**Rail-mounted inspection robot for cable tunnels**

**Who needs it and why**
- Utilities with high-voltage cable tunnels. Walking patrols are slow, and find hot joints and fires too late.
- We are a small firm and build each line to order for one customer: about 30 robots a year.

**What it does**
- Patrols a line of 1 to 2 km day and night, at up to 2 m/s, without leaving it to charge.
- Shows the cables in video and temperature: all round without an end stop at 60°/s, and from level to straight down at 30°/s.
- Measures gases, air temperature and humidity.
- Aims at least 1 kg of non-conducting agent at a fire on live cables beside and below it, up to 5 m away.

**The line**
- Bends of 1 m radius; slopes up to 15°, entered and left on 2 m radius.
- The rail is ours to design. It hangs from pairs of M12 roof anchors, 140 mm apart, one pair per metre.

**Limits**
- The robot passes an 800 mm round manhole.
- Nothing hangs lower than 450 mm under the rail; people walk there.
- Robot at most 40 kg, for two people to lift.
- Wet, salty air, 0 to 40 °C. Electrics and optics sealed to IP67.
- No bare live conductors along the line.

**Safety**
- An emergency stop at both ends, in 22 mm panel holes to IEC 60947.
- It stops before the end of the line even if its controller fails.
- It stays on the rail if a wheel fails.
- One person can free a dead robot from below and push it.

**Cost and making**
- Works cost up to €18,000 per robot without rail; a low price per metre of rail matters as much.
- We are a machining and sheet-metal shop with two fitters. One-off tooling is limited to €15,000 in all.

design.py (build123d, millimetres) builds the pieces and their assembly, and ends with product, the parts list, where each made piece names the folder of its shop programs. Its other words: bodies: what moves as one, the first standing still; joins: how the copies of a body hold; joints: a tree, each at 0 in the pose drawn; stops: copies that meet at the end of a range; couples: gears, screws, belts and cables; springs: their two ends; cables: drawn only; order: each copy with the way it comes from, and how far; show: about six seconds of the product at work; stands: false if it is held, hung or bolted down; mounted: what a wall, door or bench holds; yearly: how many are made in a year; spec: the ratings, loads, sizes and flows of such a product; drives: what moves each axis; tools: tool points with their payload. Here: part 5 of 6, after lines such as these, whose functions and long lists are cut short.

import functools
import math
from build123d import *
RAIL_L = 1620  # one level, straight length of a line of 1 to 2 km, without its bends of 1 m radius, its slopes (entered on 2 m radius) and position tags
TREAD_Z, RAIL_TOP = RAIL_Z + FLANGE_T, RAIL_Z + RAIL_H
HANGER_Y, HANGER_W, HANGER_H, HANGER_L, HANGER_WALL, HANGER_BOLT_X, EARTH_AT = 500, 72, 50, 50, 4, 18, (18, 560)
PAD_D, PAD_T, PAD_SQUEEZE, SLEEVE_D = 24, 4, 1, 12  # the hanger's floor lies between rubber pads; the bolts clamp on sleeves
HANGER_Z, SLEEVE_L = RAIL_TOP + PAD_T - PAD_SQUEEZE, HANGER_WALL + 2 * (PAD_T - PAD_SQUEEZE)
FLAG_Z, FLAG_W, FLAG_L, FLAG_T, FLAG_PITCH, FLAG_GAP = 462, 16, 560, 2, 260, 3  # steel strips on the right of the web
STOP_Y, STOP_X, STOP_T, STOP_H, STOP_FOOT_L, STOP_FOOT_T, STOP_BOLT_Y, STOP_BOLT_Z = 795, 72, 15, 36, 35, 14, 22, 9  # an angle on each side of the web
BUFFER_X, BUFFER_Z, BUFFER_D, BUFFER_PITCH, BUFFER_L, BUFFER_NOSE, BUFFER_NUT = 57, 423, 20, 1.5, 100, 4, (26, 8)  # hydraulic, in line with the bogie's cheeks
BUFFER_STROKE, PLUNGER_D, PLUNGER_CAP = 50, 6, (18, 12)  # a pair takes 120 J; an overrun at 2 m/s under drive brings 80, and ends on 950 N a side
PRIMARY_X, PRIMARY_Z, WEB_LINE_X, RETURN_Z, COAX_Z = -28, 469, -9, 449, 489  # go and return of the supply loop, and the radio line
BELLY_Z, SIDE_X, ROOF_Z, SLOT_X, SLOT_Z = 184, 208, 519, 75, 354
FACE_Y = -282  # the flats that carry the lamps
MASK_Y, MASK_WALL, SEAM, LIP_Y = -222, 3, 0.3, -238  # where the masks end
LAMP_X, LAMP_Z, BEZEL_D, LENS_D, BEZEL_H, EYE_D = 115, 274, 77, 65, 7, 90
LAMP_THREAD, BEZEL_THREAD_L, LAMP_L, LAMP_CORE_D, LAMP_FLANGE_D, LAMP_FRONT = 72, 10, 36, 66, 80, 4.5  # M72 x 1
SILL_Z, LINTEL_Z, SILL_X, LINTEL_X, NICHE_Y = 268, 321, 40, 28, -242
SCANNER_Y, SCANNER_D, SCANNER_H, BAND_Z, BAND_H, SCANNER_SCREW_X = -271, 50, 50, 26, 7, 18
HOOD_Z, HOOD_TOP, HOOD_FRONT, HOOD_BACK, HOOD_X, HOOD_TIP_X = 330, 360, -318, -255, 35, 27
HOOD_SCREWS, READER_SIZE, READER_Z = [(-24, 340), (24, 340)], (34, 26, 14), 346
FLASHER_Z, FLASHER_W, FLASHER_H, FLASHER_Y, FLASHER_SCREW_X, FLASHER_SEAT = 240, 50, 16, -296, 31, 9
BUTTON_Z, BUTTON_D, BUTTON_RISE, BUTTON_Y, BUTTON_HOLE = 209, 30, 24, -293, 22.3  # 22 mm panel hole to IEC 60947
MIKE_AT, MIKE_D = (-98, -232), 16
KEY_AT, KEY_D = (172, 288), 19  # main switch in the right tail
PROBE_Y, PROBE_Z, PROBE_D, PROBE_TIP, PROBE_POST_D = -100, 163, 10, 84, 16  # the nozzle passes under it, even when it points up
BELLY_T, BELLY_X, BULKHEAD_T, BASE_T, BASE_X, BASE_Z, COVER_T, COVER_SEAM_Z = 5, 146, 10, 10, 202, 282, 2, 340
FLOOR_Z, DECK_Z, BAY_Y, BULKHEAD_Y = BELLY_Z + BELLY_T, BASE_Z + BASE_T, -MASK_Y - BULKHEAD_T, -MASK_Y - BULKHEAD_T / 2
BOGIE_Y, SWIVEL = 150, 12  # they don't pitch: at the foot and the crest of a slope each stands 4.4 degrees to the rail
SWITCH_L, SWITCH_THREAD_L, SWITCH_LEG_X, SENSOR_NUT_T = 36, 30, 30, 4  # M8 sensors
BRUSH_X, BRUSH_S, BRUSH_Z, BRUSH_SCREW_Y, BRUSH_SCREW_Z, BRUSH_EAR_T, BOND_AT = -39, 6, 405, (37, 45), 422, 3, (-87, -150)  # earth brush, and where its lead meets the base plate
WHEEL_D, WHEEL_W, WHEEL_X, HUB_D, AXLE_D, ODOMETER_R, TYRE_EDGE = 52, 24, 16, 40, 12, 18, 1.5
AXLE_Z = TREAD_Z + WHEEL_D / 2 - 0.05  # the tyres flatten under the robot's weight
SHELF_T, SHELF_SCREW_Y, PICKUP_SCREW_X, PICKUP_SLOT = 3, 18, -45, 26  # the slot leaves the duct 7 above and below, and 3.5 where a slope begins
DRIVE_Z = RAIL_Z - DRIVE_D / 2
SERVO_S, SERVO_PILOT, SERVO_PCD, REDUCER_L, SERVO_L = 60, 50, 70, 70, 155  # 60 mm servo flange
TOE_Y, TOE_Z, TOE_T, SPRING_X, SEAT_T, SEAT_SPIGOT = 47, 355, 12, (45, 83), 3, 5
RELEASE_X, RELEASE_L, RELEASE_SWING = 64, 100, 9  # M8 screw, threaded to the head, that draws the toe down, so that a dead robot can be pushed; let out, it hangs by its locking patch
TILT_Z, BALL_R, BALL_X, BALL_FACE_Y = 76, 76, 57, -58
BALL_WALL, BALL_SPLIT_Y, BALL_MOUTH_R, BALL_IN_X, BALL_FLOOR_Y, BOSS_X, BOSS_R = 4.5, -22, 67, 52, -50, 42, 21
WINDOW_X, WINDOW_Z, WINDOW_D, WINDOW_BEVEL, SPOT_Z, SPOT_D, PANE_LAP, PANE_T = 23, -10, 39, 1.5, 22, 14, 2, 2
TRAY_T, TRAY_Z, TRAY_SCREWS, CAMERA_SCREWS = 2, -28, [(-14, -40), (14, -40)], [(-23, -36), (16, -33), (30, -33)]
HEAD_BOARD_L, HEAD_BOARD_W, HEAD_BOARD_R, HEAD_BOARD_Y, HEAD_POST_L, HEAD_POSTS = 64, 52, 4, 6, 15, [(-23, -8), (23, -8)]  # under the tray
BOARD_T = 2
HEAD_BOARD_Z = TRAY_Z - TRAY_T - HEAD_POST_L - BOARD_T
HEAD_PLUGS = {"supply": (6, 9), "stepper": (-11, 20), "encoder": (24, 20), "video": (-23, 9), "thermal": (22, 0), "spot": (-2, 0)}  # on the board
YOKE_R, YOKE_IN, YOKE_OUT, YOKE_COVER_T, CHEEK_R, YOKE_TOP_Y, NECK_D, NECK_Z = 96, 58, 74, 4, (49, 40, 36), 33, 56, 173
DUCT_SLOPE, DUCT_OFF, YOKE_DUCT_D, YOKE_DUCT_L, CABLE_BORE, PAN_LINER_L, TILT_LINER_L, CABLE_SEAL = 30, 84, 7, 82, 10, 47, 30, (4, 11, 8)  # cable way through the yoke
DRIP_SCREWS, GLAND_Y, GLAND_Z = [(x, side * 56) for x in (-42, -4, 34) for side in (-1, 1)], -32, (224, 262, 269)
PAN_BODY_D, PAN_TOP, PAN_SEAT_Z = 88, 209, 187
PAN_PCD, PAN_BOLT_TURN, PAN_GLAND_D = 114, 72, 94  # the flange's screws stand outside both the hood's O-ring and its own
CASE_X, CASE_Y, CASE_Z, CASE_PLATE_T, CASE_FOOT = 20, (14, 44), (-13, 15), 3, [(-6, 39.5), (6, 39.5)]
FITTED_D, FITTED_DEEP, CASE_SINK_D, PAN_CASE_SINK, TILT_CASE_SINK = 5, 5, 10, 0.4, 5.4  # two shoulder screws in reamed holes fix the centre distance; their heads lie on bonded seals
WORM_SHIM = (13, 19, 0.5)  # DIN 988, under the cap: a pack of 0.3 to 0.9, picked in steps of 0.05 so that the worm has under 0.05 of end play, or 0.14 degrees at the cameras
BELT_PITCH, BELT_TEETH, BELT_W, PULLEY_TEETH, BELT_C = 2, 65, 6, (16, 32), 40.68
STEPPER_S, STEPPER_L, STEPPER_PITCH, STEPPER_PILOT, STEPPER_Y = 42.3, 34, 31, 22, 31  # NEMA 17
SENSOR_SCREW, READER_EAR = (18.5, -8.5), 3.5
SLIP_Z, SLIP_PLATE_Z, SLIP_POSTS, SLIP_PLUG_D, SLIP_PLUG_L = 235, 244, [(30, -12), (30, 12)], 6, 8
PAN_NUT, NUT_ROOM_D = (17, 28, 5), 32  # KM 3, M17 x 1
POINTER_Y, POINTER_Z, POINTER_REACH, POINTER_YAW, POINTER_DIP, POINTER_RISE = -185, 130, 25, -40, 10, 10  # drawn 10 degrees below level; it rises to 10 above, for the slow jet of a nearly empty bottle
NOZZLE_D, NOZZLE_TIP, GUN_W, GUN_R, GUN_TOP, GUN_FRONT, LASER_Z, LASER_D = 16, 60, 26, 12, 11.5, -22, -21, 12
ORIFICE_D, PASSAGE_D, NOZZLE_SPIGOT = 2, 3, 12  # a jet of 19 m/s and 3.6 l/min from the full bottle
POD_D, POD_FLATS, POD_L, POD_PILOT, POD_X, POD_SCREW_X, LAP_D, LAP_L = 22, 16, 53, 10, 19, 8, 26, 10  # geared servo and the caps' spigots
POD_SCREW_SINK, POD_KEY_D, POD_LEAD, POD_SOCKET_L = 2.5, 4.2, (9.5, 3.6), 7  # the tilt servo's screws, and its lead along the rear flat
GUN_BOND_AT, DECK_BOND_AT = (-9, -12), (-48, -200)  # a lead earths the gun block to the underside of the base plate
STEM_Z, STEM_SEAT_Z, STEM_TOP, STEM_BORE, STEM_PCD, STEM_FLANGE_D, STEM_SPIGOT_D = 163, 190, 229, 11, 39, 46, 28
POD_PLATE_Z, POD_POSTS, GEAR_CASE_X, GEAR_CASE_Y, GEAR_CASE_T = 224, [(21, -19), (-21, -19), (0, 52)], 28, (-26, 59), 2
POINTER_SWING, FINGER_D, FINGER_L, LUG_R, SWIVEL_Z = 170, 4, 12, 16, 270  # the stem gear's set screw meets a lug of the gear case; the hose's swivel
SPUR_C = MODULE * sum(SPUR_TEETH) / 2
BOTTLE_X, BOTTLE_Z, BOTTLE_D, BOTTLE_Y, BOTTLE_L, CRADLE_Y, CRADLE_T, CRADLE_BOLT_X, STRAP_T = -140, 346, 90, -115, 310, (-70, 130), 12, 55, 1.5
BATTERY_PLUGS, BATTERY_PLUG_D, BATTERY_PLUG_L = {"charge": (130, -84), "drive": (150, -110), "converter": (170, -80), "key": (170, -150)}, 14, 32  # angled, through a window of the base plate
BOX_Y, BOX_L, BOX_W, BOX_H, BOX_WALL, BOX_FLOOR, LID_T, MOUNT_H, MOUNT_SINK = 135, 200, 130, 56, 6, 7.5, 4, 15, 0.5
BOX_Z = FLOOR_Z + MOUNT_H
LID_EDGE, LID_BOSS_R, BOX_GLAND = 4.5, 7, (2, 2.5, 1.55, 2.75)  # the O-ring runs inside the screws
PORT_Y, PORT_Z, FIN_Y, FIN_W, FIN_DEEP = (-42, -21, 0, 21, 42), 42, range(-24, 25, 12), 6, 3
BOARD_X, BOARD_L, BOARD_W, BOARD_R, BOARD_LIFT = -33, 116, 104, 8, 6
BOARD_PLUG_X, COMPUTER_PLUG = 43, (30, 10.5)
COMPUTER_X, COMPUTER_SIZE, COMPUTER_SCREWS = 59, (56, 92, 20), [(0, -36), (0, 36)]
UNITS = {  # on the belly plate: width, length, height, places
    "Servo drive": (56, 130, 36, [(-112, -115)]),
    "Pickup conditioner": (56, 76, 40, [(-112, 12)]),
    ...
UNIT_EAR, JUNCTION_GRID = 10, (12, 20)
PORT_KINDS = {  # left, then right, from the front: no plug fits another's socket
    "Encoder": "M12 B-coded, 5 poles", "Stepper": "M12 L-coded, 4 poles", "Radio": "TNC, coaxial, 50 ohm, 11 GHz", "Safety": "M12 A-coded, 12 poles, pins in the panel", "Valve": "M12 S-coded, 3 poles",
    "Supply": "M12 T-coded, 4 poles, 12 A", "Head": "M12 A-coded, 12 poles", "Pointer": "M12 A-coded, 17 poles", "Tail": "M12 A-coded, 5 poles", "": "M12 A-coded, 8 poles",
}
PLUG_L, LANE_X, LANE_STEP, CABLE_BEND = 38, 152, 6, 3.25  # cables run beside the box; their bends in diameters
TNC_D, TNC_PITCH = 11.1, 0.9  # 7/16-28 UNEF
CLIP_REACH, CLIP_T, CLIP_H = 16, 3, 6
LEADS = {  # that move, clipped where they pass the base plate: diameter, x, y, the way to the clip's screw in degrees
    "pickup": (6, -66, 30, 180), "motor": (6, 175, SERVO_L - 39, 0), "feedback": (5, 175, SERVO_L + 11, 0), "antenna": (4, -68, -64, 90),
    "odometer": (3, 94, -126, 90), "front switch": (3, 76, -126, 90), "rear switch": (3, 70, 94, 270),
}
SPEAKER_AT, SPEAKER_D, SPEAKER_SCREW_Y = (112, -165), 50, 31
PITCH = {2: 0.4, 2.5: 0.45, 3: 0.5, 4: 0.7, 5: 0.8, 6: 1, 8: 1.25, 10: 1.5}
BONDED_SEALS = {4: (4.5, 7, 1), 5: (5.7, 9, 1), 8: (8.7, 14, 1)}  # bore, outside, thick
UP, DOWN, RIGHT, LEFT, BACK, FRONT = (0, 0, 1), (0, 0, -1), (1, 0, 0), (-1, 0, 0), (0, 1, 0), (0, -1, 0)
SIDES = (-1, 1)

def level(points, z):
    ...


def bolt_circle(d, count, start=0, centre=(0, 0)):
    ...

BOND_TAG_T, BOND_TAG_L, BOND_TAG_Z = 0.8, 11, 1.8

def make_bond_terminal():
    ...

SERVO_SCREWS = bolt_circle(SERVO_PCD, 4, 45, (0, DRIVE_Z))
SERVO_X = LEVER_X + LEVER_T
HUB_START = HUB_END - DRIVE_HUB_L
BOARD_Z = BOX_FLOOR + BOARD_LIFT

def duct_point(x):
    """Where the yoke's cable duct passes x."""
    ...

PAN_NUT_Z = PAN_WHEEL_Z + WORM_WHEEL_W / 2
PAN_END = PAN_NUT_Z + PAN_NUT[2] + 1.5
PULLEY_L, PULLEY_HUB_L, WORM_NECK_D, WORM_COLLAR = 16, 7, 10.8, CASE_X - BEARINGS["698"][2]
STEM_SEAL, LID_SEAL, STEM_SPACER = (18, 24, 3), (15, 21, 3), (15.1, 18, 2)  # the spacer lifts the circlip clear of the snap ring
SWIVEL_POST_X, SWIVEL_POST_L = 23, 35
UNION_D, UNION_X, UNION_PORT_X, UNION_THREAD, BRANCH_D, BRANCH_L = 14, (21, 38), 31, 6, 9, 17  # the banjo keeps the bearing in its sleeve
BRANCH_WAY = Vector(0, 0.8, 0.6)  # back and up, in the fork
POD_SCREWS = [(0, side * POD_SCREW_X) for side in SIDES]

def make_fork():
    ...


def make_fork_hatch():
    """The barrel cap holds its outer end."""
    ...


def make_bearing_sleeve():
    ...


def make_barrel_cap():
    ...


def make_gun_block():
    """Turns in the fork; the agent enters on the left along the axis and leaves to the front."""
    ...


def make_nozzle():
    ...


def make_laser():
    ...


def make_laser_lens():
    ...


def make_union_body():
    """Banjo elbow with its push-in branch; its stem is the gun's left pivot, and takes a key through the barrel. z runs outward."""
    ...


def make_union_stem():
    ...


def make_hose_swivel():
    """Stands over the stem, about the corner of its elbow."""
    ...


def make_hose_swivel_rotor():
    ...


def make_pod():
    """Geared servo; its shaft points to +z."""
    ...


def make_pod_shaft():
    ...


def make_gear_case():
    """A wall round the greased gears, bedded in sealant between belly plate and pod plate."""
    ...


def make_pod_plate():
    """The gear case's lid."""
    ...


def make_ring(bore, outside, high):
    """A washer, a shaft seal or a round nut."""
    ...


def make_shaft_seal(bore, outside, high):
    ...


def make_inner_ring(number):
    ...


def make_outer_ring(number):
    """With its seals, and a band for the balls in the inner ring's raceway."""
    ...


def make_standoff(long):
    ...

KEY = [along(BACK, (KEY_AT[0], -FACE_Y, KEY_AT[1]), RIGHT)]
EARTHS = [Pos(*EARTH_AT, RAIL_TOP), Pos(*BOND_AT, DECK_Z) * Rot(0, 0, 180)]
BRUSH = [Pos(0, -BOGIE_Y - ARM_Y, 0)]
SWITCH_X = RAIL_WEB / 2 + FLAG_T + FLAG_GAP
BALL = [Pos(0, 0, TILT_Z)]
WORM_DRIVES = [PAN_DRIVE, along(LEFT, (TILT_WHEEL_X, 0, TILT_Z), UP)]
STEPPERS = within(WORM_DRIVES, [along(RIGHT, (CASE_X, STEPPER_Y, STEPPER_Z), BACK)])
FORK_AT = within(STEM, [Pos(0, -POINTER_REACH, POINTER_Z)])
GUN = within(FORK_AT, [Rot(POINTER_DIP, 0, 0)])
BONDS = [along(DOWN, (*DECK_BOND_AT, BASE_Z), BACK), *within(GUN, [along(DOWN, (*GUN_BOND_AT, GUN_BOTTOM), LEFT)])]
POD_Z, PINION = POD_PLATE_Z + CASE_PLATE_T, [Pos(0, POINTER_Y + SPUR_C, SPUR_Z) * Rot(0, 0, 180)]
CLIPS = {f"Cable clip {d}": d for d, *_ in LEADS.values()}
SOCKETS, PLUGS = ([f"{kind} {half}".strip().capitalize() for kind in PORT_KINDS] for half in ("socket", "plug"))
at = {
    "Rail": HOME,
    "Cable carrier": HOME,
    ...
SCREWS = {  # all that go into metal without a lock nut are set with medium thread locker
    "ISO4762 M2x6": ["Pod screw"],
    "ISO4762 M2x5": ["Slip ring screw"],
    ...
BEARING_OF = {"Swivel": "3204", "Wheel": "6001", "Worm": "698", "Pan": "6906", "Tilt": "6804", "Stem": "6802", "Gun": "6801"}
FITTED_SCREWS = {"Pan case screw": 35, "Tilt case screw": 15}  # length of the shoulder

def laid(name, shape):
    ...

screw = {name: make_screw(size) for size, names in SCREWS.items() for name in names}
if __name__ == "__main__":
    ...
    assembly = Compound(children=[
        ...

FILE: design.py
        *laid("Gear case", make_gear_case()),  # Gear case
        *laid("Lid seal", make_shaft_seal(*LID_SEAL)),  # Lid seal
        *laid("Swivel post", make_standoff(SWIVEL_POST_L)),  # Swivel post
        *laid("Hose swivel", make_hose_swivel()),  # Hose swivel
        *laid("Hose swivel rotor", make_hose_swivel_rotor()),  # Hose swivel rotor
        *laid("Pod plate", make_pod_plate()),  # Pod plate
        *laid("Pod post", make_standoff(POD_PLATE_Z - FLOOR_Z)),  # Pod post
        *laid("Pod screw", screw["Pod screw"]),  # Pod screw
        *laid("Pointer servo", make_pod()),  # Pointer servo
        *laid("Pointer servo shaft", make_pod_shaft()),  # Pointer servo shaft
        *laid("Fork", make_fork()),  # Fork
        *laid("Fork hatch", make_fork_hatch()),  # Fork hatch
        *laid("Hatch screw", screw["Hatch screw"]),  # Hatch screw
        *laid("Bearing sleeve", make_bearing_sleeve()),  # Bearing sleeve
        *laid("Gun bearing outer", make_outer_ring(BEARING_OF["Gun"])),  # Gun bearing outer
        *laid("Gun bearing inner", make_inner_ring(BEARING_OF["Gun"])),  # Gun bearing inner
        *laid("Fork screw", screw["Fork screw"]),  # Fork screw
        *laid("Barrel cap", make_barrel_cap()),  # Barrel cap
        *laid("Cap screw", screw["Cap screw"]),  # Cap screw
        *laid("Union", make_union_body()),  # Union
        *laid("Union stem", make_union_stem()),  # Union stem
        *laid("Gun block", make_gun_block()),  # Gun block
        *laid("Gun screw", screw["Gun screw"]),  # Gun screw
        *laid("Nozzle seal", make_ring(*BONDED_SEALS[8])),  # Nozzle seal
        *laid("Nozzle", make_nozzle()),  # Nozzle
        *laid("Laser", make_laser()),  # Laser
        *laid("Laser lens", make_laser_lens()),  # Laser lens
        *laid("Bond terminal", make_bond_terminal()),  # Bond terminal
        *laid("Bond screw", screw["Bond screw"]),  # Bond screw
    ])


# ======== Cables
def cable(d, finish, *route):
    """Runs straight from corner to corner and bends there; a body's name gives the corners after it to that body."""
    corners = []
    for item in route:
        if isinstance(item, str):
            body = item
        else:
            corners.append((body, Vector(item)))
    runs = [(b - a).normalized() for (_, a), (_, b) in zip(corners, corners[1:])]
    through = [(*corners[0], runs[0])]
    for (body, corner), come, go in zip(corners[1:], runs, runs[1:]):
        radius, half = CABLE_BEND * d, math.radians(come.get_angle(go)) / 2
        if half < 0.01:
            through.append((body, corner, go))
            continue
        reach, bulge = radius * math.tan(half), (go - come).normalized() * radius * (1 / math.cos(half) - 1)
        through += [(body, corner - come * reach, come), (body, corner + bulge, (come + go).normalized()), (body, corner + go * reach, go)]
    through.append((*corners[-1], runs[-1]))
    return {"d": d, "finish": finish, "through": [[body, [round(v, 2) for v in point], [round(v, 4) for v in way]] for body, point, way in through]}


def seen_from(frames, *points):
    return [(frames[0] * Pos(point)).position for point in points]


def over(point, z):
    return (*tuple(point)[:2], z)


def on_unit(name, dx=0, dy=0):
    _, _, high, ((x, y), *_) = UNITS[name]
    return (x + dx, y + dy, FLOOR_Z + high)


def drop_to(point, z):
    """The last two corners of a cable that comes down onto a point from the height z."""
    return [over(point, z), point]


def from_port(side, k, y):
    """Out of a plug of the control box, and forward along its lane to y."""
    lane, start = side * (LANE_X + k * LANE_STEP), BOX_Y + PORT_Y[k]
    return ["chassis", (side * (BOX_L / 2 + PLUG_L), start, LANE_Z), (lane, start, LANE_Z), (lane, y, LANE_Z)]


def from_junction(number, column, row, z):
    """Out of a plug of a junction block, up to the height z."""
    _, _, high, places = UNITS["Junction block"]
    plug = (places[number][0] + column * JUNCTION_GRID[0] / 2, places[number][1] + (row - 1.5) * JUNCTION_GRID[1], FLOOR_Z + high + 12)
    return ["chassis", *drop_to(plug, z)[::-1]]


def in_clip(name):
    return (*LEADS[name][1:3], DECK_Z + CLIP_H)


def on_head_board(name):
    x, y = HEAD_PLUGS[name]
    return (x, HEAD_BOARD_Y + y, TILT_Z + HEAD_BOARD_Z + BOARD_T)


def on_board(x, y):
    return (BOARD_X + x, BOX_Y + y, BOX_Z + BOARD_Z + BOARD_T)


def down_the_stem(*corners):
    """A slack turn round the hose, by its corners about the stem's axis, and down beside the hose from the last."""
    turn = [(x, POINTER_Y + y, z) for x, y, z in corners]
    return [*turn[:-2], "pointer pan", *turn[-2:], over(turn[-1], STEM_Z + 10)]


def battery_plug(name, toward):
    """Where a cable leaves an angled plug under the battery, toward a point."""
    middle = Vector(*BATTERY_PLUGS[name], toward[2])
    return middle + (Vector(toward) - middle).normalized() * BATTERY_PLUG_D / 2


def to_end_switch(name, end, x, y):
    """From its clip up beside the bogie, and in to the switch."""
    return [over(in_clip(name), 322), (x, y, 322), (x, y, FLAG_Z), *[(x, end * BOGIE_Y, FLAG_Z)] * (y != end * BOGIE_Y), (SWITCH_X + SWITCH_L, end * BOGIE_Y, FLAG_Z)]


def to_side_of(side, k, x):
    """From a plug of the control box down to the side of the unit under it."""
    y = BOX_Y + PORT_Y[k]
    return ["chassis", (side * (BOX_L / 2 + PLUG_L), y, LANE_Z), (side * LANE_X, y, LANE_Z), (side * LANE_X, y, FLOOR_Z + 13), (x, y, FLOOR_Z + 13)]


LANE_Z, CROSS_Z, FRONT_Y = BOX_Z + PORT_Z, BASE_Z - 9, MASK_Y - 8
MOTOR_X, MOTOR_TOP = SERVO_X + REDUCER_L + SERVO_S / 2, DRIVE_Z + SERVO_S / 2 + 14
PAN_MOTOR_AT, TILT_MOTOR_AT = (seen_from([frame], (0, 0, -STEPPER_L - 4))[0] for frame in STEPPERS)
PAN_READER_AT, TILT_READER_AT = (seen_from([frame], (-CASE_X - CASE_PLATE_T - READER_EAR, 8, SENSOR_SCREW[1]))[0] for frame in WORM_DRIVES)
PICKUP_Z, ODOMETER_Z, SCANNER_LEAD_Z = PRIMARY_Z + 5, AXLE_Z + ODOMETER_R, SILL_Z + 8
(RELAY_X, RELAY_Y), RELAY_END = UNITS["Safety relay"][3][0], UNITS["Safety relay"][1] / 2
LOOP_END = [(PRIMARY_X + k, RAIL_L / 2 + y, PRIMARY_Z - k) for k, y in ((0, 30), (-11, 75), (-11, 125), (29, 125), (29, 75), (WEB_LINE_X - PRIMARY_X, 30))]
POWER, SIGNAL, FEEDBACK, LEAD, SAFETY, EARTH = "orange plastic", "black rubber", "green plastic", "grey plastic", "yellow plastic", "#b8c832 plastic"
HOSE_OUT = POINTER_REACH / BRANCH_WAY.Y

# Supply rails
#   Primary   20 kHz loop, go and return in the rail's carrier, fed at the line's front end -> pickup -> conditioner, 54 V 5.5 A -> battery (20 A fuse, protection and main contactor inside)
#   48 V      battery, switched by the key in the right tail, 20 A -> servo drive (10 A, 30 A for a second; 2.5 mm2) and converter (3 A; 1.5 mm2)
#   24 V      converter, limited to 5 A -> right port 1 -> control board; each cable that leaves it has a self-resetting fuse there, which holds its load at 60 C and no more than its cores bear
#   VMOT      24 V through the safety relay's two force-guided contacts and an inrush limiter, left port 4 -> both steppers, pointer servos, laser, extinguisher valve
#   12 V, 5 V regulators on the control board (computer, pointer servos, laser; logic, pan encoder) and on the head board (cameras, spot; logic, tilt encoder)
#   Earth     rail -> brush on the front bogie -> lead to the base plate -> lead down the stem to the gun block and its nozzle
# Loads and inputs
#   Travel motor: servo drive, power cable; its brake and encoder: the drive's brake output and encoder input, feedback cable; braking resistor: the drive's chopper
#   Servo drive: RS-485, both channels of safe torque off and both end switches, by the cable from the safety relay
#   End switches: plain copper through the board to the drive's limit inputs, which brake it to creep speed without the controller; both must be shut for full speed
#   Pan stepper: driver on the control board, left port 2; pan encoder: left port 1
#   Tilt stepper, tilt encoder, spot, video camera (Ethernet), thermal camera (RS-485 for temperatures, a video pair to the computer's encoder): head board, slip ring, right port 2
#   Extinguisher valve: arming relay and switch on the control board, left port 5; antenna: the computer's radio, coaxial all the way, left port 3
#   Junction block 1 (right port 5): headlights, front flasher and scanner, tag reader, speaker, microphone; block 3 (right port 4): rear flasher and scanner
#   Junction block 2 (right port 3): both pointer servos, laser, climate probe, gas sensor head, odometer, end switches
#   Stop buttons: each has its own cable to the safety relay, two channels watched for shorts. A button or the controller's watchdog drops the relay,
#   which cuts VMOT and opens safe torque off, so that the brake falls; it stays off until it is reset
CABLES = [
    cable(8, "red plastic", "rail", (PRIMARY_X, -RAIL_L / 2, PRIMARY_Z), *LOOP_END, (WEB_LINE_X, -RAIL_L / 2, RETURN_Z)),
    cable(8, SIGNAL, "rail", *[(WEB_LINE_X, end * RAIL_L / 2, COAX_Z) for end in SIDES]),
    cable(4, EARTH, "rail", *seen_from(EARTHS, (0, 18.5, 2.85), *drop_to((0, 50, HANGER_Z + HANGER_H - RAIL_TOP), 2.85))),  # to the tunnel's earth bar
    cable(4, EARTH, "chassis", (BOND_AT[0], BOND_AT[1] - 18.5, DECK_Z + 2.85), (BOND_AT[0], -190, DECK_Z + 2.85), (-96, -180, 345), "front swivel", (-90, -190, BRUSH_Z - 6.5), *seen_from(BRUSH, (-90, -6, BRUSH_Z - 6.5), (1 - SLOT_X, -6, BRUSH_Z - 6.5))),
    cable(2, EARTH, "chassis", *seen_from(BONDS, (0, BOND_TAG_L, BOND_TAG_Z)), (-25, DECK_BOND_AT[1], BASE_Z - BOND_TAG_Z), *down_the_stem((-25, DECK_BOND_AT[1] - POINTER_Y, 236), (-20, 15.5, 235), (2.6, 15.5, 235), (2.6, 2.1, 235)),
          *seen_from(FORK_AT, (0.6, 28.3, 0), (-3, 30, -34)), "pointer tilt", *seen_from(BONDS[1:], (0, BOND_TAG_L + 14, BOND_TAG_Z), (0, BOND_TAG_L, BOND_TAG_Z))),
    # Power
    cable(6, POWER, "rear swivel", (PICKUP_SCREW_X, BOGIE_Y - 40, PICKUP_Z), (PICKUP_SCREW_X, 85, PICKUP_Z), over(in_clip("pickup"), PICKUP_Z + 10), "chassis", in_clip("pickup"), over(in_clip("pickup"), 252), *drop_to(on_unit("Pickup conditioner", 0, 18), 252)),
    cable(6, POWER, "chassis", *drop_to(on_unit("Pickup conditioner", 0, -18), CROSS_Z - 1)[::-1], corner := (-112, -84, CROSS_Z - 1), battery_plug("charge", corner)),
    cable(6, POWER, "chassis", on_unit("Servo drive", 14, 5), corner := over(on_unit("Servo drive", 14, 5), CROSS_Z - 1), battery_plug("drive", corner)),
    cable(5, POWER, "chassis", on_unit("Converter", 16, 18), corner := over(on_unit("Converter", 16, 18), CROSS_Z - 7), battery_plug("converter", corner)),
    cable(3, LEAD, "chassis", *seen_from(KEY, (0, 0, -34)), (KEY_AT[0], 236, KEY_AT[1]), (KEY_AT[0] - 14, 228, 260), (KEY_AT[0] - 14, 200, 260), (184, 185, 263), corner := (184, -115, 264), battery_plug("key", corner)),
    *[cable(d, finish, "chassis", *drop_to(on_unit("Servo drive", dx, 39), CROSS_Z)[::-1], (-112 + dx, y, CROSS_Z), *drop_to((x, y, DECK_Z + CLIP_H), CROSS_Z), "drive arm", (x, y, MOTOR_TOP + 40), *drop_to((MOTOR_X, y, MOTOR_TOP), MOTOR_TOP + 40))
      for (d, x, y, _), finish, dx in ((LEADS["motor"], POWER, -13), (LEADS["feedback"], FEEDBACK, -22))],
    cable(4, POWER, "chassis", *drop_to(on_unit("Servo drive", 16, -35), 242)[::-1], *drop_to(on_unit("Braking resistor", 0, -20), 242)),
    # Safety relay: both stop buttons, servo drive
    cable(3.5, SAFETY, "chassis", (0, BUTTON_Y + 40, BUTTON_Z), (0, FRONT_Y - 4, BUTTON_Z), (-42, FRONT_Y - 2, 213), (-42, -200, 213), (-78, -190, 199), (-78, 60, 199), (RELAY_X + 8, 66, 201), (RELAY_X + 8, RELAY_Y - RELAY_END, 201)),
    cable(3.5, SAFETY, "chassis", (0, -BUTTON_Y - 40, BUTTON_Z), (0, 4 - FRONT_Y, BUTTON_Z), (RELAY_X, 2 - FRONT_Y, 212), (RELAY_X, RELAY_Y + RELAY_END, 212)),
    cable(4, SIGNAL, "chassis", (RELAY_X, RELAY_Y - RELAY_END, 210), (RELAY_X, 66, 210), (-98, 58, 238), (-98, -60, 238), *drop_to(on_unit("Servo drive", 0, 18), 238.5)),
    # Left ports of the control box
    cable(3, FEEDBACK, *from_port(-1, 0, 20), (-LANE_X, GLAND_Y, GLAND_Z[0]), (-36, GLAND_Y, GLAND_Z[0]), (PAN_READER_AT.X, -39, PAN_READER_AT.Z), PAN_READER_AT),
    cable(3.5, SIGNAL, *from_port(-1, 1, GLAND_Y), (-118, GLAND_Y, LANE_Z), (-94, GLAND_Y, GLAND_Z[1]), (PAN_MOTOR_AT.X, GLAND_Y, GLAND_Z[1]), PAN_MOTOR_AT),
    cable(4, LEAD, *from_port(-1, 2, LEADS["antenna"][2]), *drop_to(in_clip("antenna"), LANE_Z), "front swivel", over(in_clip("antenna"), PICKUP_Z + 10), (PICKUP_SCREW_X, -90, PICKUP_Z), (PICKUP_SCREW_X, 40 - BOGIE_Y, PICKUP_Z)),
    cable(4, SIGNAL, *to_side_of(-1, 3, RELAY_X - UNITS["Safety relay"][0] / 2)),
    cable(4, SIGNAL, *from_port(-1, 4, BOTTLE_Y - 28), (-LANE_X - 4 * LANE_STEP, BOTTLE_Y - 28, BOTTLE_Z + 30), (BOTTLE_X - 14, BOTTLE_Y - 28, BOTTLE_Z + 30)),
    # Right ports
    cable(4, POWER, *from_port(1, 0, 22), *drop_to(on_unit("Converter", 0, 4), LANE_Z)),
    cable(4, SIGNAL, *from_port(1, 1, 0), (115, 0, LANE_Z), (84, 0, GLAND_Z[2]), (34, 0, GLAND_Z[2]), (20, 0, CROSS_Z + 1), *drop_to((0, 0, SLIP_PLATE_Z + CASE_PLATE_T + 14), CROSS_Z + 1)),
    cable(4, SIGNAL, *from_port(1, 2, -27), (95, -27, LANE_Z), (95, -27, FLOOR_Z + 11), (81, -27, FLOOR_Z + 11)),
    cable(4, SIGNAL, *to_side_of(1, 3, 135)),
    cable(4, SIGNAL, *from_port(1, 4, -120), (90, -120, LANE_Z), (90, -120, FLOOR_Z + 11), (71, -120, FLOOR_Z + 11)),
    # Junction block 1: flasher, microphone, scanner, speaker, headlights, tag reader
    cable(3, SIGNAL, *from_junction(0, -1, 1, FLASHER_Z), (52, -245, FLASHER_Z), (0, -245, FLASHER_Z), (0, FLASHER_Y + FLASHER_SEAT + 12, FLASHER_Z)),
    cable(3.5, SIGNAL, *from_junction(0, -1, 2, 246), (52, MIKE_AT[1], 246), *drop_to((*MIKE_AT, BELLY_Z + 12), 246)),
    cable(3, SIGNAL, *from_junction(0, -1, 3, 253), (52, FRONT_Y + 2, 253), (0, FRONT_Y + 2, SCANNER_LEAD_Z), (0, SCANNER_Y + SCANNER_D / 2, SCANNER_LEAD_Z)),
    cable(3, LEAD, *from_junction(0, 1, 0, 231), *drop_to((*SPEAKER_AT, FLOOR_Z + 18), 231)),
    cable(3, SIGNAL, *from_junction(0, 1, 1, 240), (LAMP_X, -195, LAMP_Z - 14), (LAMP_X, FACE_Y + LAMP_L, LAMP_Z - 14)),
    cable(3, SIGNAL, *from_junction(0, 1, 2, LAMP_Z - 14), (40, -205, LAMP_Z - 14), (-LAMP_X, -205, LAMP_Z - 14), (-LAMP_X, FACE_Y + LAMP_L, LAMP_Z - 14)),
    cable(3, SIGNAL, *from_junction(0, 1, 3, READER_Z - 3), (64, FRONT_Y, READER_Z - 3), (0, FRONT_Y, READER_Z - 3), (0, HOOD_BACK - 0.2, READER_Z - 3)),
    # Junction block 2: climate probe, pointer servos, laser, odometer, gas sensor head, end switches
    cable(3, LEAD, *from_junction(1, -1, 0, 231), (0, PROBE_Y, 231), (0, PROBE_Y, PROBE_Z + 1), (10, PROBE_Y, PROBE_Z + 1)),
    cable(2.5, SIGNAL, *from_junction(1, -1, 1, 240), (54, -75, 240), *drop_to((-POD_LEAD[1], POINTER_Y + SPUR_C + POD_LEAD[0], POD_Z + POD_L - POD_SOCKET_L), 240)),
    cable(2.5, SIGNAL, *from_junction(1, -1, 2, 248), (55, -62, 248), (16, -110, 248), *down_the_stem((16, -16, 246), (-16, -16, 244), (-16, 17, 242), (3.4, 17, 240), (3.4, 0, 240)),
          *seen_from(FORK_AT, (2.6, 27.2, 19), (22, 19, 15), (33, *POD_LEAD), (POD_X + POD_L - POD_SOCKET_L, *POD_LEAD))),
    cable(2, LEAD, *from_junction(1, -1, 3, 256), (52, -58, 256), (13, -104, 256), *down_the_stem((13, -13, 241), (-13, -13, 239), (-13, 3.3, 237), (1, 3.3, 237)),
          *seen_from(FORK_AT, (-1.4, 28.2, 0), (0, 30, -24)), "pointer tilt", *seen_from(GUN, (0, 12, LASER_Z), (0, GUN_FRONT + 22, LASER_Z))),
    cable(3, FEEDBACK, *from_junction(1, 1, 0, 256), *drop_to(in_clip("odometer"), 256), "front swivel", over(in_clip("odometer"), ODOMETER_Z), (LEADS["odometer"][1], -BOGIE_Y, ODOMETER_Z), (WHEEL_X + WHEEL_W + 3 + SWITCH_L, -BOGIE_Y, ODOMETER_Z)),
    cable(3, SAFETY, *from_junction(1, 1, 1, 264), *drop_to(in_clip("front switch"), 264), "front swivel", *to_end_switch("front switch", -1, 90, -172)),
    cable(3, SIGNAL, *from_junction(1, 1, 2, 236), *drop_to(on_unit("Gas sensor head"), 236)),
    cable(3, SAFETY, *from_junction(1, 1, 3, 232), (74, 58, 232), (74, 58, CROSS_Z), *drop_to(in_clip("rear switch"), CROSS_Z), "rear swivel", *to_end_switch("rear switch", 1, 90, BOGIE_Y)),
    # Junction block 3: rear flasher and scanner
    cable(3, SIGNAL, *from_junction(2, -1, 3, 230), (116, 198, 230), (116, -FRONT_Y, 230), (0, -FRONT_Y, FLASHER_Z), (0, -FLASHER_Y - FLASHER_SEAT - 12, FLASHER_Z)),
    cable(3, SIGNAL, *from_junction(2, 1, 3, 230), (128, 198, 230), (128, -FRONT_Y - 2, 250), (0, -FRONT_Y - 2, SCANNER_LEAD_Z), (0, -SCANNER_Y - SCANNER_D / 2, SCANNER_LEAD_Z)),
    # Hose, nylon PA12 4 x 2.5, for 33 bar at 20 C and 16 at 60 C: from the valve to the swivel, and on down the stem, with which it turns, to the banjo elbow
    cable(4, "blue plastic", "chassis", (BOTTLE_X, BOTTLE_Y - 52, BOTTLE_Z), (BOTTLE_X, POINTER_Y, BOTTLE_Z), (BOTTLE_X, POINTER_Y, SWIVEL_Z), (-BRANCH_L - 3, POINTER_Y, SWIVEL_Z)),
    cable(4, "blue plastic", "pointer pan", (0, POINTER_Y, SWIVEL_Z - 22), *seen_from(FORK_AT, *[Vector(x, 0, 0) + BRANCH_WAY * out for x, out in ((0, HOSE_OUT), (-UNION_PORT_X, HOSE_OUT), (-UNION_PORT_X, BRANCH_L - 9))])),
    # Inside the control box
    *[cable(3, LEAD, "chassis", (side * (BOX_L / 2 - 12), BOX_Y + y, LANE_Z), *drop_to(on_board(side * BOARD_PLUG_X, y), LANE_Z)) for side in SIDES for y in PORT_Y if (side, y) != (-1, 0)],
    cable(3, LEAD, "chassis", (12 - BOX_L / 2, BOX_Y, LANE_Z), (-60, BOX_Y, LANE_Z), (-40, BOX_Y - 10.5, LANE_Z + 4), *drop_to((COMPUTER_X - 17.5, BOX_Y - 10.5, BOX_Z + BOARD_Z + COMPUTER_SIZE[2]), LANE_Z + 4)),
    cable(3, LEAD, "chassis", (COMPUTER_X - COMPUTER_SIZE[0] / 2, BOX_Y + COMPUTER_PLUG[1], LANE_Z - 12), *drop_to(on_board(*COMPUTER_PLUG), LANE_Z - 12)),
    # Neck socket, pan shaft, the yoke's duct, drive trunnion, head board: drawn in with bare contacts before the ball is shut; loops let the ball open with its leads plugged
    cable(4, SIGNAL, "pan", (0, 0, SLIP_Z - 10 - 2 * SLIP_PLUG_L), *seen_from(BALL, duct_point(0), duct_point(YOKE_OUT - 0.5), (YOKE_OUT - 0.5, 0, 0)),
          "tilt", *seen_from(BALL, (8, 0, 0), (8, 0, 32), (8, -28, 34), (3, -24, -14)), *drop_to(on_head_board("supply"), TILT_Z - 22)),
    cable(2, LEAD, "tilt", TILT_MOTOR_AT, over(TILT_MOTOR_AT, TILT_Z - 27), *seen_from(BALL, (-30, 48, -27), (-8, 60, -27), (2, 42, -27)), *drop_to(on_head_board("stepper"), TILT_Z - 27)),
    cable(2, FEEDBACK, "tilt", TILT_READER_AT, over(TILT_READER_AT, TILT_Z - 34), *seen_from(BALL, (36, 42, -32), (20, 54, -30), (10, 40, -30)), *drop_to(on_head_board("encoder"), TILT_Z - 30)),
    cable(2, LEAD, "tilt", (-WINDOW_X, 6, TILT_Z - 22), *drop_to(on_head_board("video"), TILT_Z - 22)),
    cable(2, LEAD, "tilt", (16, -24, TILT_Z - 22), *drop_to(on_head_board("thermal"), TILT_Z - 22)),
    cable(2, LEAD, "tilt", (0, BALL_FLOOR_Y + 10, TILT_Z + SPOT_Z), (-3, -30, TILT_Z + SPOT_Z), (-3, -30, TILT_Z - 22), *drop_to(on_head_board("spot"), TILT_Z - 22)),
]


# ======== The product
def copies(*names, part=0, of=1):
    """The copies of these pieces, or one of several equal shares of them."""
    return [f"{name}-{k + 1}" for name in names for k in range(part * len(at[name]) // of, (part + 1) * len(at[name]) // of)]


def place(copy):
    name, _, number = copy.rpartition("-")
    return at[name][int(number) - 1]


def axis_of(copy, sign=1):
    return [round(sign * v, 6) for v in place(copy).z_axis.direction]


def origin_of(copy, point=(0, 0, 0)):
    return [round(v, 4) for v in (place(copy) * Pos(point)).position]


def put(names, way=None, travel=60):
    """Steps for copies that don't touch each other; each comes along its own axis if no way is given."""
    ways = {}
    for copy in names:
        ways.setdefault(tuple(way or axis_of(copy)), []).append(copy)
    return [{"put": batch, "from": list(direction), "travel": travel} for direction, batch in ways.items()]


def group(name, first, *steps):
    return [{"group": name, "steps": [{"put": first}, *(step for batch in steps for step in batch)]}]


def fit(name, way, travel=80):
    return put(["@" + name], way, travel)


def rings(bearing, k):
    return [f"{bearing} bearing inner-{k + 1}", f"{bearing} bearing outer-{k + 1}"]


def made(material, finish, name):
    return {"folder": name.lower().replace(" ", "_"), "material": material, "finish": finish}


def bought(name, material, finish, grams, *threads, **more):
    return {"bought": name, "material": material, "finish": finish, "grams": grams, **({"threads": list(threads)} if threads else {}), **more}


def thread(male, d, start, end, pitch=None):
    return {"male": male, "d": d, "pitch": pitch or PITCH[d], "from": list(start), "to": list(end)}


def tapped(d, points, way, depth):
    return [thread(False, d, p, Vector(p) - Vector(way) * depth) for p in points]


def coupling(male, kind, start):
    d, pitch = (TNC_D, TNC_PITCH) if kind.startswith("TNC") else (12, 1)
    return thread(male, d, (0, 0, start), (0, 0, 13), pitch)


def hinge(name, on, copy, span=None, point=(0, 0, 0)):
    return {"name": name, "type": "hinge", "on": on, "moves": name, "at": origin_of(copy, point), "axis": axis_of(copy), **({"range": span} if span else {})}


WHITE, ALUMINIUM, STAINLESS = "#f2f4f6 paint", "aluminium 6061-T6", "stainless steel 303"
MADE = {
    ("aluminium 6063-T6", "#9a9fa0 anodised"): ["Rail"],
    ("acetal (POM)", "black plastic"): ["Roll pad"],
    ("PVC", "dark grey plastic"): ["Cable carrier"],
    ("rubber EPDM", "black rubber"): ["Hanger pad"],
    ("cast polyurethane", "#c9cf4a plastic"): ["Wheel tyre", "Drive tyre"],  # 92 Shore A, poured to size round the primed hubs
    ("PA12", "light grey paint"): ["Drip cover", "Gear case"],
    ("PA12", WHITE): ["Right mask", "Left mask", "Left tail", "Right tail", "Hood", "Probe holder", "Yoke cover", "Fork", "Fork hatch", "Barrel cap"],
    ("aluminium 5052-H32", WHITE): ["Shoulder cover", "Side cover", "Face plate"],
    ("aluminium 5052-H32", "aluminium"): ["Hanger", "Switch bracket", "Camera tray", "Shelf", "Box lid", "Slip ring plate", "Pod plate", "Motor plate", "Worm cap"],
    ("aluminium A356", WHITE): ["Yoke", "Ball front", "Ball back"],
    (ALUMINIUM, WHITE): ["Pan housing"],
    (ALUMINIUM, "#5d6663 paint"): ["Belly plate"],
    (ALUMINIUM, "black anodised"): ["Bezel", "Guide spacer", "Gun block", "Nozzle", "Bulkhead"],
    (ALUMINIUM, "aluminium"): ["End stop", "Base plate", "Column", "Bogie beam", "Bogie cheek", "Wheel hub", "Pivot post", "Drive lever", "Drive hub", "Spring seat", "Cradle", "Control box", "Worm case", "Pan collar", "Stem housing", "Bearing sleeve"],
    ("stainless steel 304", "stainless steel"): ["Fall hook", "Bottle strap", "Battery strap"],
    ("stainless steel 430", "stainless steel"): ["End flag"],
    (STAINLESS, "stainless steel"): ["Kingpin", "Wheel axle", "Pivot pin", "Pan shaft", "Idle trunnion", "Drive trunnion", "Stem", "Stem pinion"],
    ("stainless steel 420", "ground steel"): ["Worm"],
    ("phosphor bronze", "bronze"): ["Worm wheel", "Stem gear"],
    ("spring steel", "zinc steel"): ["Preload spring"],
    ("FR4", "green"): ["Control board", "Head board"],
}
SERVO = "AC servo motor 48 V 400 W 3000 rpm with brake, 17-bit encoder and right-angle planetary reducer 6:1 for 1500 N on its shaft, IP67"
HEADLIGHT, SCANNER_UNIT = "LED headlight 24 V 9 W, three lenses, M72 x 1, IP67", "laser scanner 24 V 4 W, 10 m, IP67"
FLASHER_UNIT, BUTTON_UNIT = "red and blue LED flasher 24 V 2 W, IP67", "emergency stop button 22 mm, 30 mm head, low, twist release, 2 NC, IP67"
STEPPER, POD = "hybrid stepper motor NEMA 17, 34 long, rear socket, 24 V 1.2 A, 0.26 N m", "geared servo 22 mm, 12 V 3 W, 0.6 N m, 1.1 peak, absolute encoder on its output, slip clutch, IP67"
ROLLER, MOUNT = "polyurethane guide roller 32 x 20 on sealed ball bearings, bore 8", "anti-vibration bobbin 15 x 15, M4 x 4 female at both ends, 100 N"
SLIP_RING, UNION = "capsule slip ring 12.5 mm, 18 ways, 2 A, Ethernet, plug on its rotor", "swivelling banjo elbow M6 with sealing ring, 12 mm collar, push-in for 4 mm hose, 20 bar"
BOTTLE_UNIT, LASER = "extinguisher with 1.2 kg of non-conducting clean agent FK-5-1-12 in a bladder, 12 bar, with solenoid valve 24 V 8 W, IP67, push-in outlet", "red laser module 12 mm, 12 V 5 mW, IP67"
BUFFER, SWIVEL_UNIT = f"hydraulic shock absorber M20 x 1.5, self-compensating, stroke {BUFFER_STROKE}, 60 J, to 3.5 m/s, with cap", "rotary elbow on a ball bearing, with bracket, push-in for 4 mm hose, 20 bar"
BRUSH_UNIT = f"earthing brush: sprung arm, 5 N, with a copper-graphite brush {BRUSH_S} x {BRUSH_S}"
A2, RACE = {"material": "stainless steel A2", "finish": "stainless steel"}, "stainless steel 440C"  # the tunnel is wet
SWITCH_THREAD = thread(True, 8, (0, 0, 0), (0, 0, SWITCH_THREAD_L), 1)
BOUGHT = {
    **{name: {"bought": size, **A2} for size, names in SCREWS.items() for name in names},
    **{f"{name} bearing {ring}": {"bought": f"BEARING {number}", "material": RACE} for name, number in BEARING_OF.items() for ring in ("inner", "outer")},
    **{f"Swivel bearing {ring}": bought("double-row angular contact ball bearing 3204-2RS, 20 x 47 x 20.6", RACE, "steel", grams) for ring, grams in (("inner", 50), ("outer", 105))},
    **{f"Pan bearing {ring}": bought("ball bearing 6906-2RS, 30 x 47 x 9", RACE, "steel", grams) for ring, grams in (("inner", 17), ("outer", 31))},
    **{name: bought(f"shaft circlip DIN 471 {d} x 1, stainless", "stainless spring steel 301", "stainless steel", 0.7, flexible=True) for name, d in (("Axle circlip", 12), ("Pivot circlip", 12), ("Wheel circlip", 17), ("Stem circlip", 15))},
    **{name: bought(f"bore snap ring SB {d}, stainless", "stainless spring steel 301", "stainless steel", d / 15, flexible=True) for name, d in (("Swivel snap ring", 47), ("Pan snap ring", 47), ("Wheel snap ring", 28), ("Stem snap ring", 24))},
    **{name: bought(f"rotary shaft seal {size}, NBR", "rubber NBR", "black rubber", 2) for name, size in (("Pan seal", "35 x 42 x 4"), ("Tilt seal", "24 x 32 x 4"), ("Stem seal", "18 x 24 x 3"), ("Lid seal", "15 x 21 x 3"))},
    **{name: bought("bonded seal M{}, {} x {} x {}, nitrile".format(m, *BONDED_SEALS[m]), "stainless steel", "stainless steel", m / 16) for name, m in (("Mount seal", 4), ("Pan case seal", FITTED_D), ("Tilt case seal", FITTED_D), ("Nozzle seal", 8))},
    **{name: bought(f"nylon snap clip for {d} mm cable, screw mount M4", "PA6", "black plastic", 1) for name, d in CLIPS.items()},
    "Box O-ring": bought("O-ring 195 x 2", "rubber EPDM", "black rubber", 2.4),
    "Ball O-ring": bought("O-ring 138 x 1.5", "rubber EPDM", "black rubber", 1),
    "Drip cover O-ring": bought("O-ring 124 x 2", "rubber NBR", "black rubber", 1.5),
    "Pan O-ring": bought(f"O-ring {PAN_GLAND_D - BOX_GLAND[0]} x {BOX_GLAND[0]}", "rubber NBR", "black rubber", 1.1),
    "Breather": bought("screw-in breather M12 x 1.5 with PTFE membrane and sealing ring, IP68", "PA6", "grey plastic", 2, thread(True, 12, (0, 0, -8), (0, 0, 0), 1.5)),
    "Cable gland": {"bought": "GLAND M12", "finish": "grey plastic"},
    "Gland nut": bought("gland lock nut M12 x 1.5", "PA6", "grey plastic", 0.5, thread(False, 12, (0, 0, 0), (0, 0, 3), 1.5)),
    **{name: bought(f"shoulder screw {FITTED_D} f8 x {long}, M4 x 7", "stainless steel", "stainless steel", 2 + long / 6, thread(True, 4, (0, 0, -long), (0, 0, -long - 7))) for name, long in FITTED_SCREWS.items()},
    "Pan nut": bought("shaft lock nut KM 3, M17 x 1, stainless, with locking patch", "stainless steel", "stainless steel", 13, thread(False, PAN_NUT[0], (0, 0, 0), (0, 0, PAN_NUT[2]), 1)),
    "Neck socket": bought("miniature cable socket 9 mm, 12 poles, keyed, 2 A", "brass", "nickel", 3),
    "Stem spacer": bought("spacer ring 15 x 18 x 2", "stainless steel", "stainless steel", 1.2),
    "Hose swivel": bought(SWIVEL_UNIT, "brass", "nickel", 22),
    "Hose swivel rotor": bought(SWIVEL_UNIT, "brass", "nickel", 5),
    "Brush holder": bought(BRUSH_UNIT, "stainless steel", "stainless steel", 22),
    "Earth brush": bought(BRUSH_UNIT, "copper graphite", "black plastic", 3),
    "Key switch": bought("key switch 19 mm, 48 V 1 A, IP67", "brass", "nickel", 25, thread(True, KEY_D, (0, 0, -14), (0, 0, 0), 1)),
    "Key switch nut": bought("panel nut M19 x 1", "brass", "nickel", 3, thread(False, KEY_D, (0, 0, 0), (0, 0, 3), 1)),
    "Cable seal": bought("cable seal bush 4 x 11 x 8", "rubber EPDM", "black rubber", 0.8),
    "Hanger sleeve": bought(f"spacer sleeve 8.4 x {SLEEVE_D} x {SLEEVE_L}", "stainless steel", "stainless steel", 4.5),
    "Hanger washer": bought("large washer ISO7093 M8, 24 x 2", "stainless steel", "stainless steel", 6.2),
    "Earth terminal": bought("crimp ring terminal M6, bare, toothed, 4-6 mm2", "copper, tinned", "tin", 1.9),
    "Bond terminal": bought("crimp ring terminal M3, bare, toothed, 0.5-1.5 mm2", "copper, tinned", "tin", 0.4),
    "Worm shim": bought("shim ring DIN 988, {} x {} x {}, picked to suit".format(*WORM_SHIM), "stainless steel", "stainless steel", 0.6),
    "Release screw": bought(f"socket cap screw M8 x {RELEASE_L}, threaded to the head, with nylon locking patch DIN 267-28 at its tip", *A2.values(), 38, thread(True, 8, (0, 0, 0), (0, 0, -RELEASE_L))),
    "Head board nut": {"bought": "ISO4032 M3", **A2},
    "Kingpin washer": {"bought": "ISO7089 M16", **A2},
    "Kingpin nut": {"bought": "ISO7040 M16", **A2},
    "Axle washer": {"bought": "ISO7089 M10", **A2},
    "Axle nut": {"bought": "ISO7040 M10", **A2},
    "Hub washer": bought("shaft end washer 6.6 x 24 x 4", "stainless steel", "stainless steel", 13),
    "Wheel key": bought("parallel key DIN6885 A 3 x 3 x 10", "steel C45", "steel", 0.7),
    "Pivot bush": bought("flanged bush 12 x 14 x 12", "sintered bronze", "bronze", 5),
    "Buffer": bought(BUFFER, "nickel-plated steel", "nickel", 165, thread(True, BUFFER_D, (0, 0, BUFFER_NOSE), (0, 0, BUFFER_NOSE - BUFFER_L), BUFFER_PITCH)),
    "Buffer plunger": bought(BUFFER, "stainless steel", "stainless steel", 25),
    "Buffer nut": bought("lock nut M20 x 1.5, 26 across flats", "stainless steel", "stainless steel", 17, thread(False, BUFFER_D, (0, 0, 0), (0, 0, BUFFER_NUT[1]), BUFFER_PITCH)),
    "Headlight": bought(HEADLIGHT, "aluminium", "#c3d0dc paint", 165, thread(False, LAMP_THREAD, (0, 0, -MASK_WALL), (0, 0, -BEZEL_THREAD_L - 2), 1)),
    "Headlight reflector": bought(HEADLIGHT, "PC", "chrome", 5),
    "Headlight LED": bought(HEADLIGHT, "acrylic", "white plastic", 1),
    "Headlight lens": bought(HEADLIGHT, "PC", "clear", 10),
    "Scanner": bought(SCANNER_UNIT, "aluminium", "black paint", 95, *tapped(3, [(side * SCANNER_SCREW_X, 0, 0) for side in SIDES], DOWN, 6)),
    "Scanner band": bought(SCANNER_UNIT, "PC", "#f0962c plastic", 10),
    "Scanner window": bought(SCANNER_UNIT, "PC", "black plastic", 25),
    "Flasher": bought(FLASHER_UNIT, "PC", "white plastic", 14),
    "Red lens": bought(FLASHER_UNIT, "PC", "#d8374a plastic", 0.5),
    "Blue lens": bought(FLASHER_UNIT, "PC", "#3a46c8 plastic", 0.5),
    "Stop button": bought(BUTTON_UNIT, "PA6", "black plastic", 28, thread(True, 22, (0, 0, -14), (0, 0, 0), 1.5)),
    "Stop button head": bought(BUTTON_UNIT, "PA6", "#cf5560 plastic", 8),
    "Stop button nut": bought("panel nut M22 x 1.5", "PA6", "grey plastic", 3, thread(False, 22, (0, 0, 0), (0, 0, 6), 1.5)),
    "Microphone": bought("panel microphone M10 with membrane, electret, 5 V, IP67", "PA6", "white plastic", 5, thread(True, 10, (0, 0, -12), (0, 0, 0), 1)),
    "Microphone nut": bought("panel nut M10 x 1", "brass", "nickel", 2, thread(False, 10, (0, 0, 0), (0, 0, 3), 1)),
    "Tag reader": bought("RFID tag reader 24 V 1 W, potted", "epoxy", "black plastic", 20),
    "Climate probe": bought("temperature and humidity probe 10 mm with PTFE membrane, 24 V, RS-485, IP67", "PC", "#dfe0ec plastic", 12),
    "Odometer ring": bought("magnetic pole ring 40 x 32, 64 poles", "ferrite", "black plastic", 3),
    "Odometer sensor": bought("two-channel Hall sensor M8 x 1, 24 V, IP67", "brass", "nickel", 10, SWITCH_THREAD),
    "End switch": bought("inductive proximity switch M8 x 1, 24 V, opening, 6 mm on steel and 2.5 on aluminium, IP67", "brass", "nickel", 10, SWITCH_THREAD),
    "Sensor nut": bought("sensor lock nut M8 x 1", "brass", "nickel", 3, thread(False, 8, (0, 0, 0), (0, 0, SENSOR_NUT_T), 1)),
    "Guide roller": bought(ROLLER, "polyurethane", "#c9cf4a plastic", 28),
    "Guide sleeve": bought(ROLLER, "bearing steel", "steel", 14),
    "Antenna": bought("panel antenna 2.4 GHz 5.5 dBi, IP67", "ASA", "light grey plastic", 50, *tapped(4, [(PICKUP_SCREW_X, end * SHELF_SCREW_Y, 0) for end in SIDES], DOWN, 8)),
    "Pickup": bought("inductive power pickup 300 W, U core, potted", "ferrite", "black plastic", 300, *tapped(4, [(PICKUP_SCREW_X, end * SHELF_SCREW_Y, 0) for end in SIDES], DOWN, 8)),
    "Reducer": bought(SERVO, "steel", "aluminium", 1300, *tapped(5, [(SERVO_X, y, z - DRIVE_Z) for y, z in SERVO_SCREWS], LEFT, 12)),
    "Servo motor": bought(SERVO, "steel", "black paint", 1650),
    "Servo output": bought(SERVO, "steel", "steel", 90, *tapped(6, [(0, 0, HUB_START + 1)], DOWN, 16)),
    "Extinguisher": bought(BOTTLE_UNIT, "steel", "red paint", 3200, thread(False, 18, (0, 0, 0), (0, 0, -14), 1.5)),
    "Extinguisher valve": bought(BOTTLE_UNIT, "brass", "brass", 300, thread(True, 18, (0, 0, -12), (0, 0, 0), 1.5)),
    "Battery": bought("lithium-ion battery 48 V 5 Ah with protection, thermistor, 20 A fuse and main contactor, four angled plugs, IP67", "ABS", "blue plastic", 1500),
    "Servo drive": bought("servo drive 48 V 12 A, 36 A peak, with two-channel safe torque off, limit inputs and brake output, IP67", "aluminium", "black anodised", 360),
    "Pickup conditioner": bought("pickup rectifier and regulator 54 V 300 W, IP67", "aluminium", "aluminium", 320),
    "Converter": bought("DC converter 48 V to 24 V 120 W, IP67", "aluminium", "aluminium", 170),
    "Gas sensor head": bought("gas sensor head O2, CO, H2S, CH4 with PTFE membranes, 24 V 1 W, RS-485, IP67", "PC", "yellow plastic", 150),
    "Braking resistor": bought("braking resistor 10 ohm 50 W, IP67", "aluminium", "gold", 55),
    "Safety relay": bought("safety relay 24 V 2 W, two channels, monitored reset, watchdog input, force-guided contacts 6 A, IP67", "PA6", "yellow plastic", 170),
    "Junction block": bought("junction block, eight M8 ports with plugs, IP67", "PA6", "dark grey plastic", 70),
    "Speaker": bought("waterproof loudspeaker 50 mm, 8 ohm 3 W, IP67", "steel", "black paint", 55),
    "Shock mount": bought(MOUNT, "rubber", "black rubber", 2.4),
    "Mount plate": bought(MOUNT, "zinc steel", "zinc steel", 2.3, thread(False, 4, (0, 0, 0), (0, 0, 4))),
    "Computer": bought("embedded computer 12 V 8 W with video encoder and 100 mW radio", "aluminium", "black anodised", 120),
    **{name: bought(f"panel connector {kind}, M16 front mount, IP67", "brass", "nickel", 14, thread(True, 16, (0, 0, -12), (0, 0, 0), 1.5), coupling(True, kind, 3)) for name, kind in zip(SOCKETS, PORT_KINDS.values())},
    **{name: bought(f"cable plug {kind}, straight, IP67", "TPU", "black plastic", 12, coupling(False, kind, 5)) for name, kind in zip(PLUGS, PORT_KINDS.values())},
    "Encoder ring": bought("magnetic encoder ring 30 x 24 x 7", "stainless steel 430", "blackened steel", 12),
    "Encoder reader": bought("magnetic encoder reader, absolute 16 bit, 5 V", "PA6", "black plastic", 3),
    "Stepper": bought(STEPPER, "laminated steel", "black paint", 216, *tapped(3, level(bolt_circle(STEPPER_PITCH * math.sqrt(2), 4, 45), 0), UP, 4.5)),
    "Stepper shaft": bought(STEPPER, STAINLESS, "ground steel", 4),
    "Motor pulley": bought("timing pulley GT2 for 6 mm belt, 16 teeth, bore 5, one set screw", "aluminium", "aluminium", 4, thread(False, 3, (0, 7, PULLEY_L - 3.5), (0, 2.5, PULLEY_L - 3.5))),

    "Worm pulley": bought("timing pulley GT2 for 6 mm belt, 32 teeth, bore 8, one set screw", "aluminium", "aluminium", 10, thread(False, 3, (0, 9, PULLEY_L - 3.5), (0, 4, PULLEY_L - 3.5))),
    "Belt": bought(f"timing belt GT2, {BELT_W} wide, endless, {BELT_TEETH} teeth", "rubber", "black rubber", 1.2, flexible=True),
    "Slip ring": bought(SLIP_RING, "PA6", "black plastic", 10),
    "Slip ring rotor": bought(SLIP_RING, "PA6", "black plastic", 2),
    **{name: bought(f"hexagon standoff M3 x {long}, male-female", "brass", "brass", long / 5, thread(True, 3, (0, 0, 0), (0, 0, -5)), *tapped(3, [(0, 0, long)], UP, 8)) for name, long in (("Slip ring post", SLIP_PLATE_Z - PAN_TOP), ("Pod post", POD_PLATE_Z - FLOOR_Z), ("Swivel post", SWIVEL_POST_L), ("Head board post", HEAD_POST_L))},
    "Video window": bought("tinted glass window 43 x 2", "glass", "#1c1a1a plastic", 7),
    "Thermal window": bought("germanium window 43 x 2, coated", "germanium", "#2c302e plastic", 15),
    "Spot window": bought("glass window 18 x 2", "glass", "clear", 1.3),
    "Spot lamp": bought("LED spot 12 V 1 W", "aluminium", "chrome", 6),
    "Video camera": bought("zoom block camera 12 V 3 W, stabilised, Ethernet", "aluminium", "black paint", 150, *tapped(3, level([CAMERA_SCREWS[0], HEAD_POSTS[0]], TRAY_Z), DOWN, 5)),
    "Thermal camera": bought("radiometric thermal camera core 12 V 1.5 W, RS-485 and balanced video", "aluminium", "black paint", 60, *tapped(3, level(CAMERA_SCREWS[1:], TRAY_Z), DOWN, 5)),
    "Pointer servo": bought(POD, "steel", "steel", 68, *tapped(2, level(POD_SCREWS, 0), UP, 4)),
    "Pointer servo shaft": bought(POD, STAINLESS, "ground steel", 2),
    "Stem liner": bought(f"nylon tube 11 x 10, {STEM_TOP - STEM_Z + 1} long", "PA6", "white plastic", 1),
    **{name: bought(f"nylon tube 10 x 9, {long} long", "PA6", "white plastic", long / 60) for name, long in (("Pan liner", PAN_LINER_L), ("Tilt liner", TILT_LINER_L))},
    "Union": bought(UNION, "brass", "nickel", 11),
    "Union stem": bought(UNION, "brass", "nickel", 14, thread(True, 6, (0, 0, GUN_W / 2 - UNION_THREAD), (0, 0, GUN_W / 2))),
    "Laser": bought(LASER, "brass", "brass", 14),
    "Laser lens": bought(LASER, "acrylic", "#ff1830 plastic", 0.3),
}
PIECES = {**{name: made(*kind, name) for kind, names in MADE.items() for name in names}, **BOUGHT}
PIECES["Bezel"]["threads"] = [thread(True, LAMP_THREAD, (0, 0, -2), (0, 0, -BEZEL_THREAD_L), 1)]
PIECES["End stop"]["threads"] = [thread(False, BUFFER_D, (BUFFER_X, 0, 0), (BUFFER_X, STOP_T, 0), BUFFER_PITCH)]
PIECES["Drive lever"]["threads"] = tapped(8, [(RELEASE_X, TOE_Y, TOE_Z + TOE_T)], UP, TOE_T)
PIECES["Pan shaft"]["threads"] = [thread(True, PAN_NUT[0], (0, 0, PAN_NUT_Z), (0, 0, PAN_END), 1)]
PIECES["Nozzle"]["threads"] = [thread(True, 8, (0, 0, -NOZZLE_SPIGOT), (0, 0, -2.5))]
PIECES["Gun block"]["threads"] = tapped(8, [(0, GUN_FRONT, 0)], FRONT, NOZZLE_SPIGOT)

ENDS, HEAD_AXES = ("front", "rear"), ("pan", "tilt")
BOGIE_PARTS = ["Swivel bearing inner", "Kingpin", "Kingpin washer", "Kingpin nut", "Kingpin screw", "Bogie beam", "Roll pad", "Roll pad screw", "Bogie cheek", "Cheek bolt", "Fall hook", "Hook screw", "Wheel axle", "Axle washer", "Axle nut",
               "Axle circlip", "Wheel bearing inner", "Switch bracket", "End switch", "Guide sleeve", "Guide spacer", "Guide bolt", "Shelf", "Shelf screw", "Pickup screw"]
WORM_CASE_PARTS = ["Worm case", "Encoder reader", "Reader screw", "Worm bearing outer", "Worm shim", "Worm cap", "Motor plate", "Case screw", "Stepper", "Stepper screw"]
WORM_WHEEL_PARTS = ["Worm wheel", "Wheel key", "Wheel circlip", "Encoder ring"]
BODIES = {
    "rail": copies("Rail", "Cable carrier", "Carrier screw", "Hanger", "Hanger pad", "Hanger sleeve", "Hanger washer", "Hanger bolt", "End flag", "Flag screw", "End stop", "Stop bolt", "Buffer", "Buffer plunger", "Buffer nut") + copies("Earth terminal", "Earth screw", of=2),
    "front swivel": copies(*BOGIE_PARTS, of=2) + copies("Antenna", "Odometer sensor", "Brush holder", "Earth brush", "Brush screw") + ["Sensor nut-1", "Sensor nut-2", "Sensor nut-5"],
    "rear swivel": copies(*BOGIE_PARTS, part=1, of=2) + copies("Pickup") + ["Sensor nut-3", "Sensor nut-4"],
    **{f"load wheel {k + 1}": copies("Wheel hub", "Wheel tyre", "Wheel bearing outer", "Wheel snap ring", part=k, of=4) + copies("Odometer ring") * (k == 1) for k in range(4)},
    **{f"guide roller {k + 1}": [f"Guide roller-{k + 1}"] for k in range(8)},
    "drive arm": copies("Drive lever", "Pivot bush", "Reducer", "Servo motor", "Servo screw") + copies("Spring seat", "Seat screw", part=1, of=2),
    "release": copies("Release screw"),
    "drive wheel": copies("Servo output", "Drive hub", "Drive tyre", "Hub washer", "Hub screw"),
    "pan": copies(*WORM_WHEEL_PARTS, "Pan shaft", "Pan nut", "Neck socket", "Pan collar", "Pan bearing inner", "Neck screw", "Slip ring rotor", "Pan liner", "Tilt liner", "Cable seal", "Yoke", "Yoke cover", "Yoke cover screw", "Idle trunnion", "Drive trunnion", "Trunnion screw", "Tilt bearing inner"),
    "tilt": copies(*WORM_CASE_PARTS, part=1, of=2) + copies("Ball back", "Ball front", "Ball O-ring", "Ball screw", "Tilt case seal", "Tilt case screw", "Tilt bearing outer", "Tilt seal", "Face plate", "Video window", "Thermal window", "Spot window", "Spot lamp",
                                                             "Camera tray", "Tray screw", "Video camera", "Thermal camera", "Camera screw", "Head board post", "Head board nut", "Head board", "Head board screw"),
    **{f"{axis} worm": copies("Worm", "Worm bearing inner", "Worm pulley", "Worm pulley screw", part=k, of=2) for k, axis in enumerate(HEAD_AXES)},
    **{f"{axis} rotor": copies("Stepper shaft", "Motor pulley", "Motor pulley screw", part=k, of=2) for k, axis in enumerate(HEAD_AXES)},
    "pointer pan": copies("Stem", "Stem liner", "Stem bearing inner", "Stem spacer", "Stem circlip", "Stem gear", "Stop screw", "Hose swivel rotor", "Fork", "Fork hatch", "Hatch screw", "Fork screw", "Barrel cap", "Cap screw", "Union", "Bearing sleeve", "Gun bearing outer")
    + copies("Pointer servo", "Pod screw", part=1, of=2),
    "pointer pinion": ["Stem pinion-1", "Gear screw-1", "Pointer servo shaft-1"],
    "pointer tilt": copies("Gun block", "Gun screw", "Nozzle seal", "Nozzle", "Laser", "Laser lens", "Union stem", "Gun bearing inner") + ["Pointer servo shaft-2", "Bond terminal-2", "Bond screw-2"],
}
BODIES["tilt"].append("Belt-2")
BODIES["chassis"] = [copy for copy in copies(*at) if not any(copy in body for body in BODIES.values())]
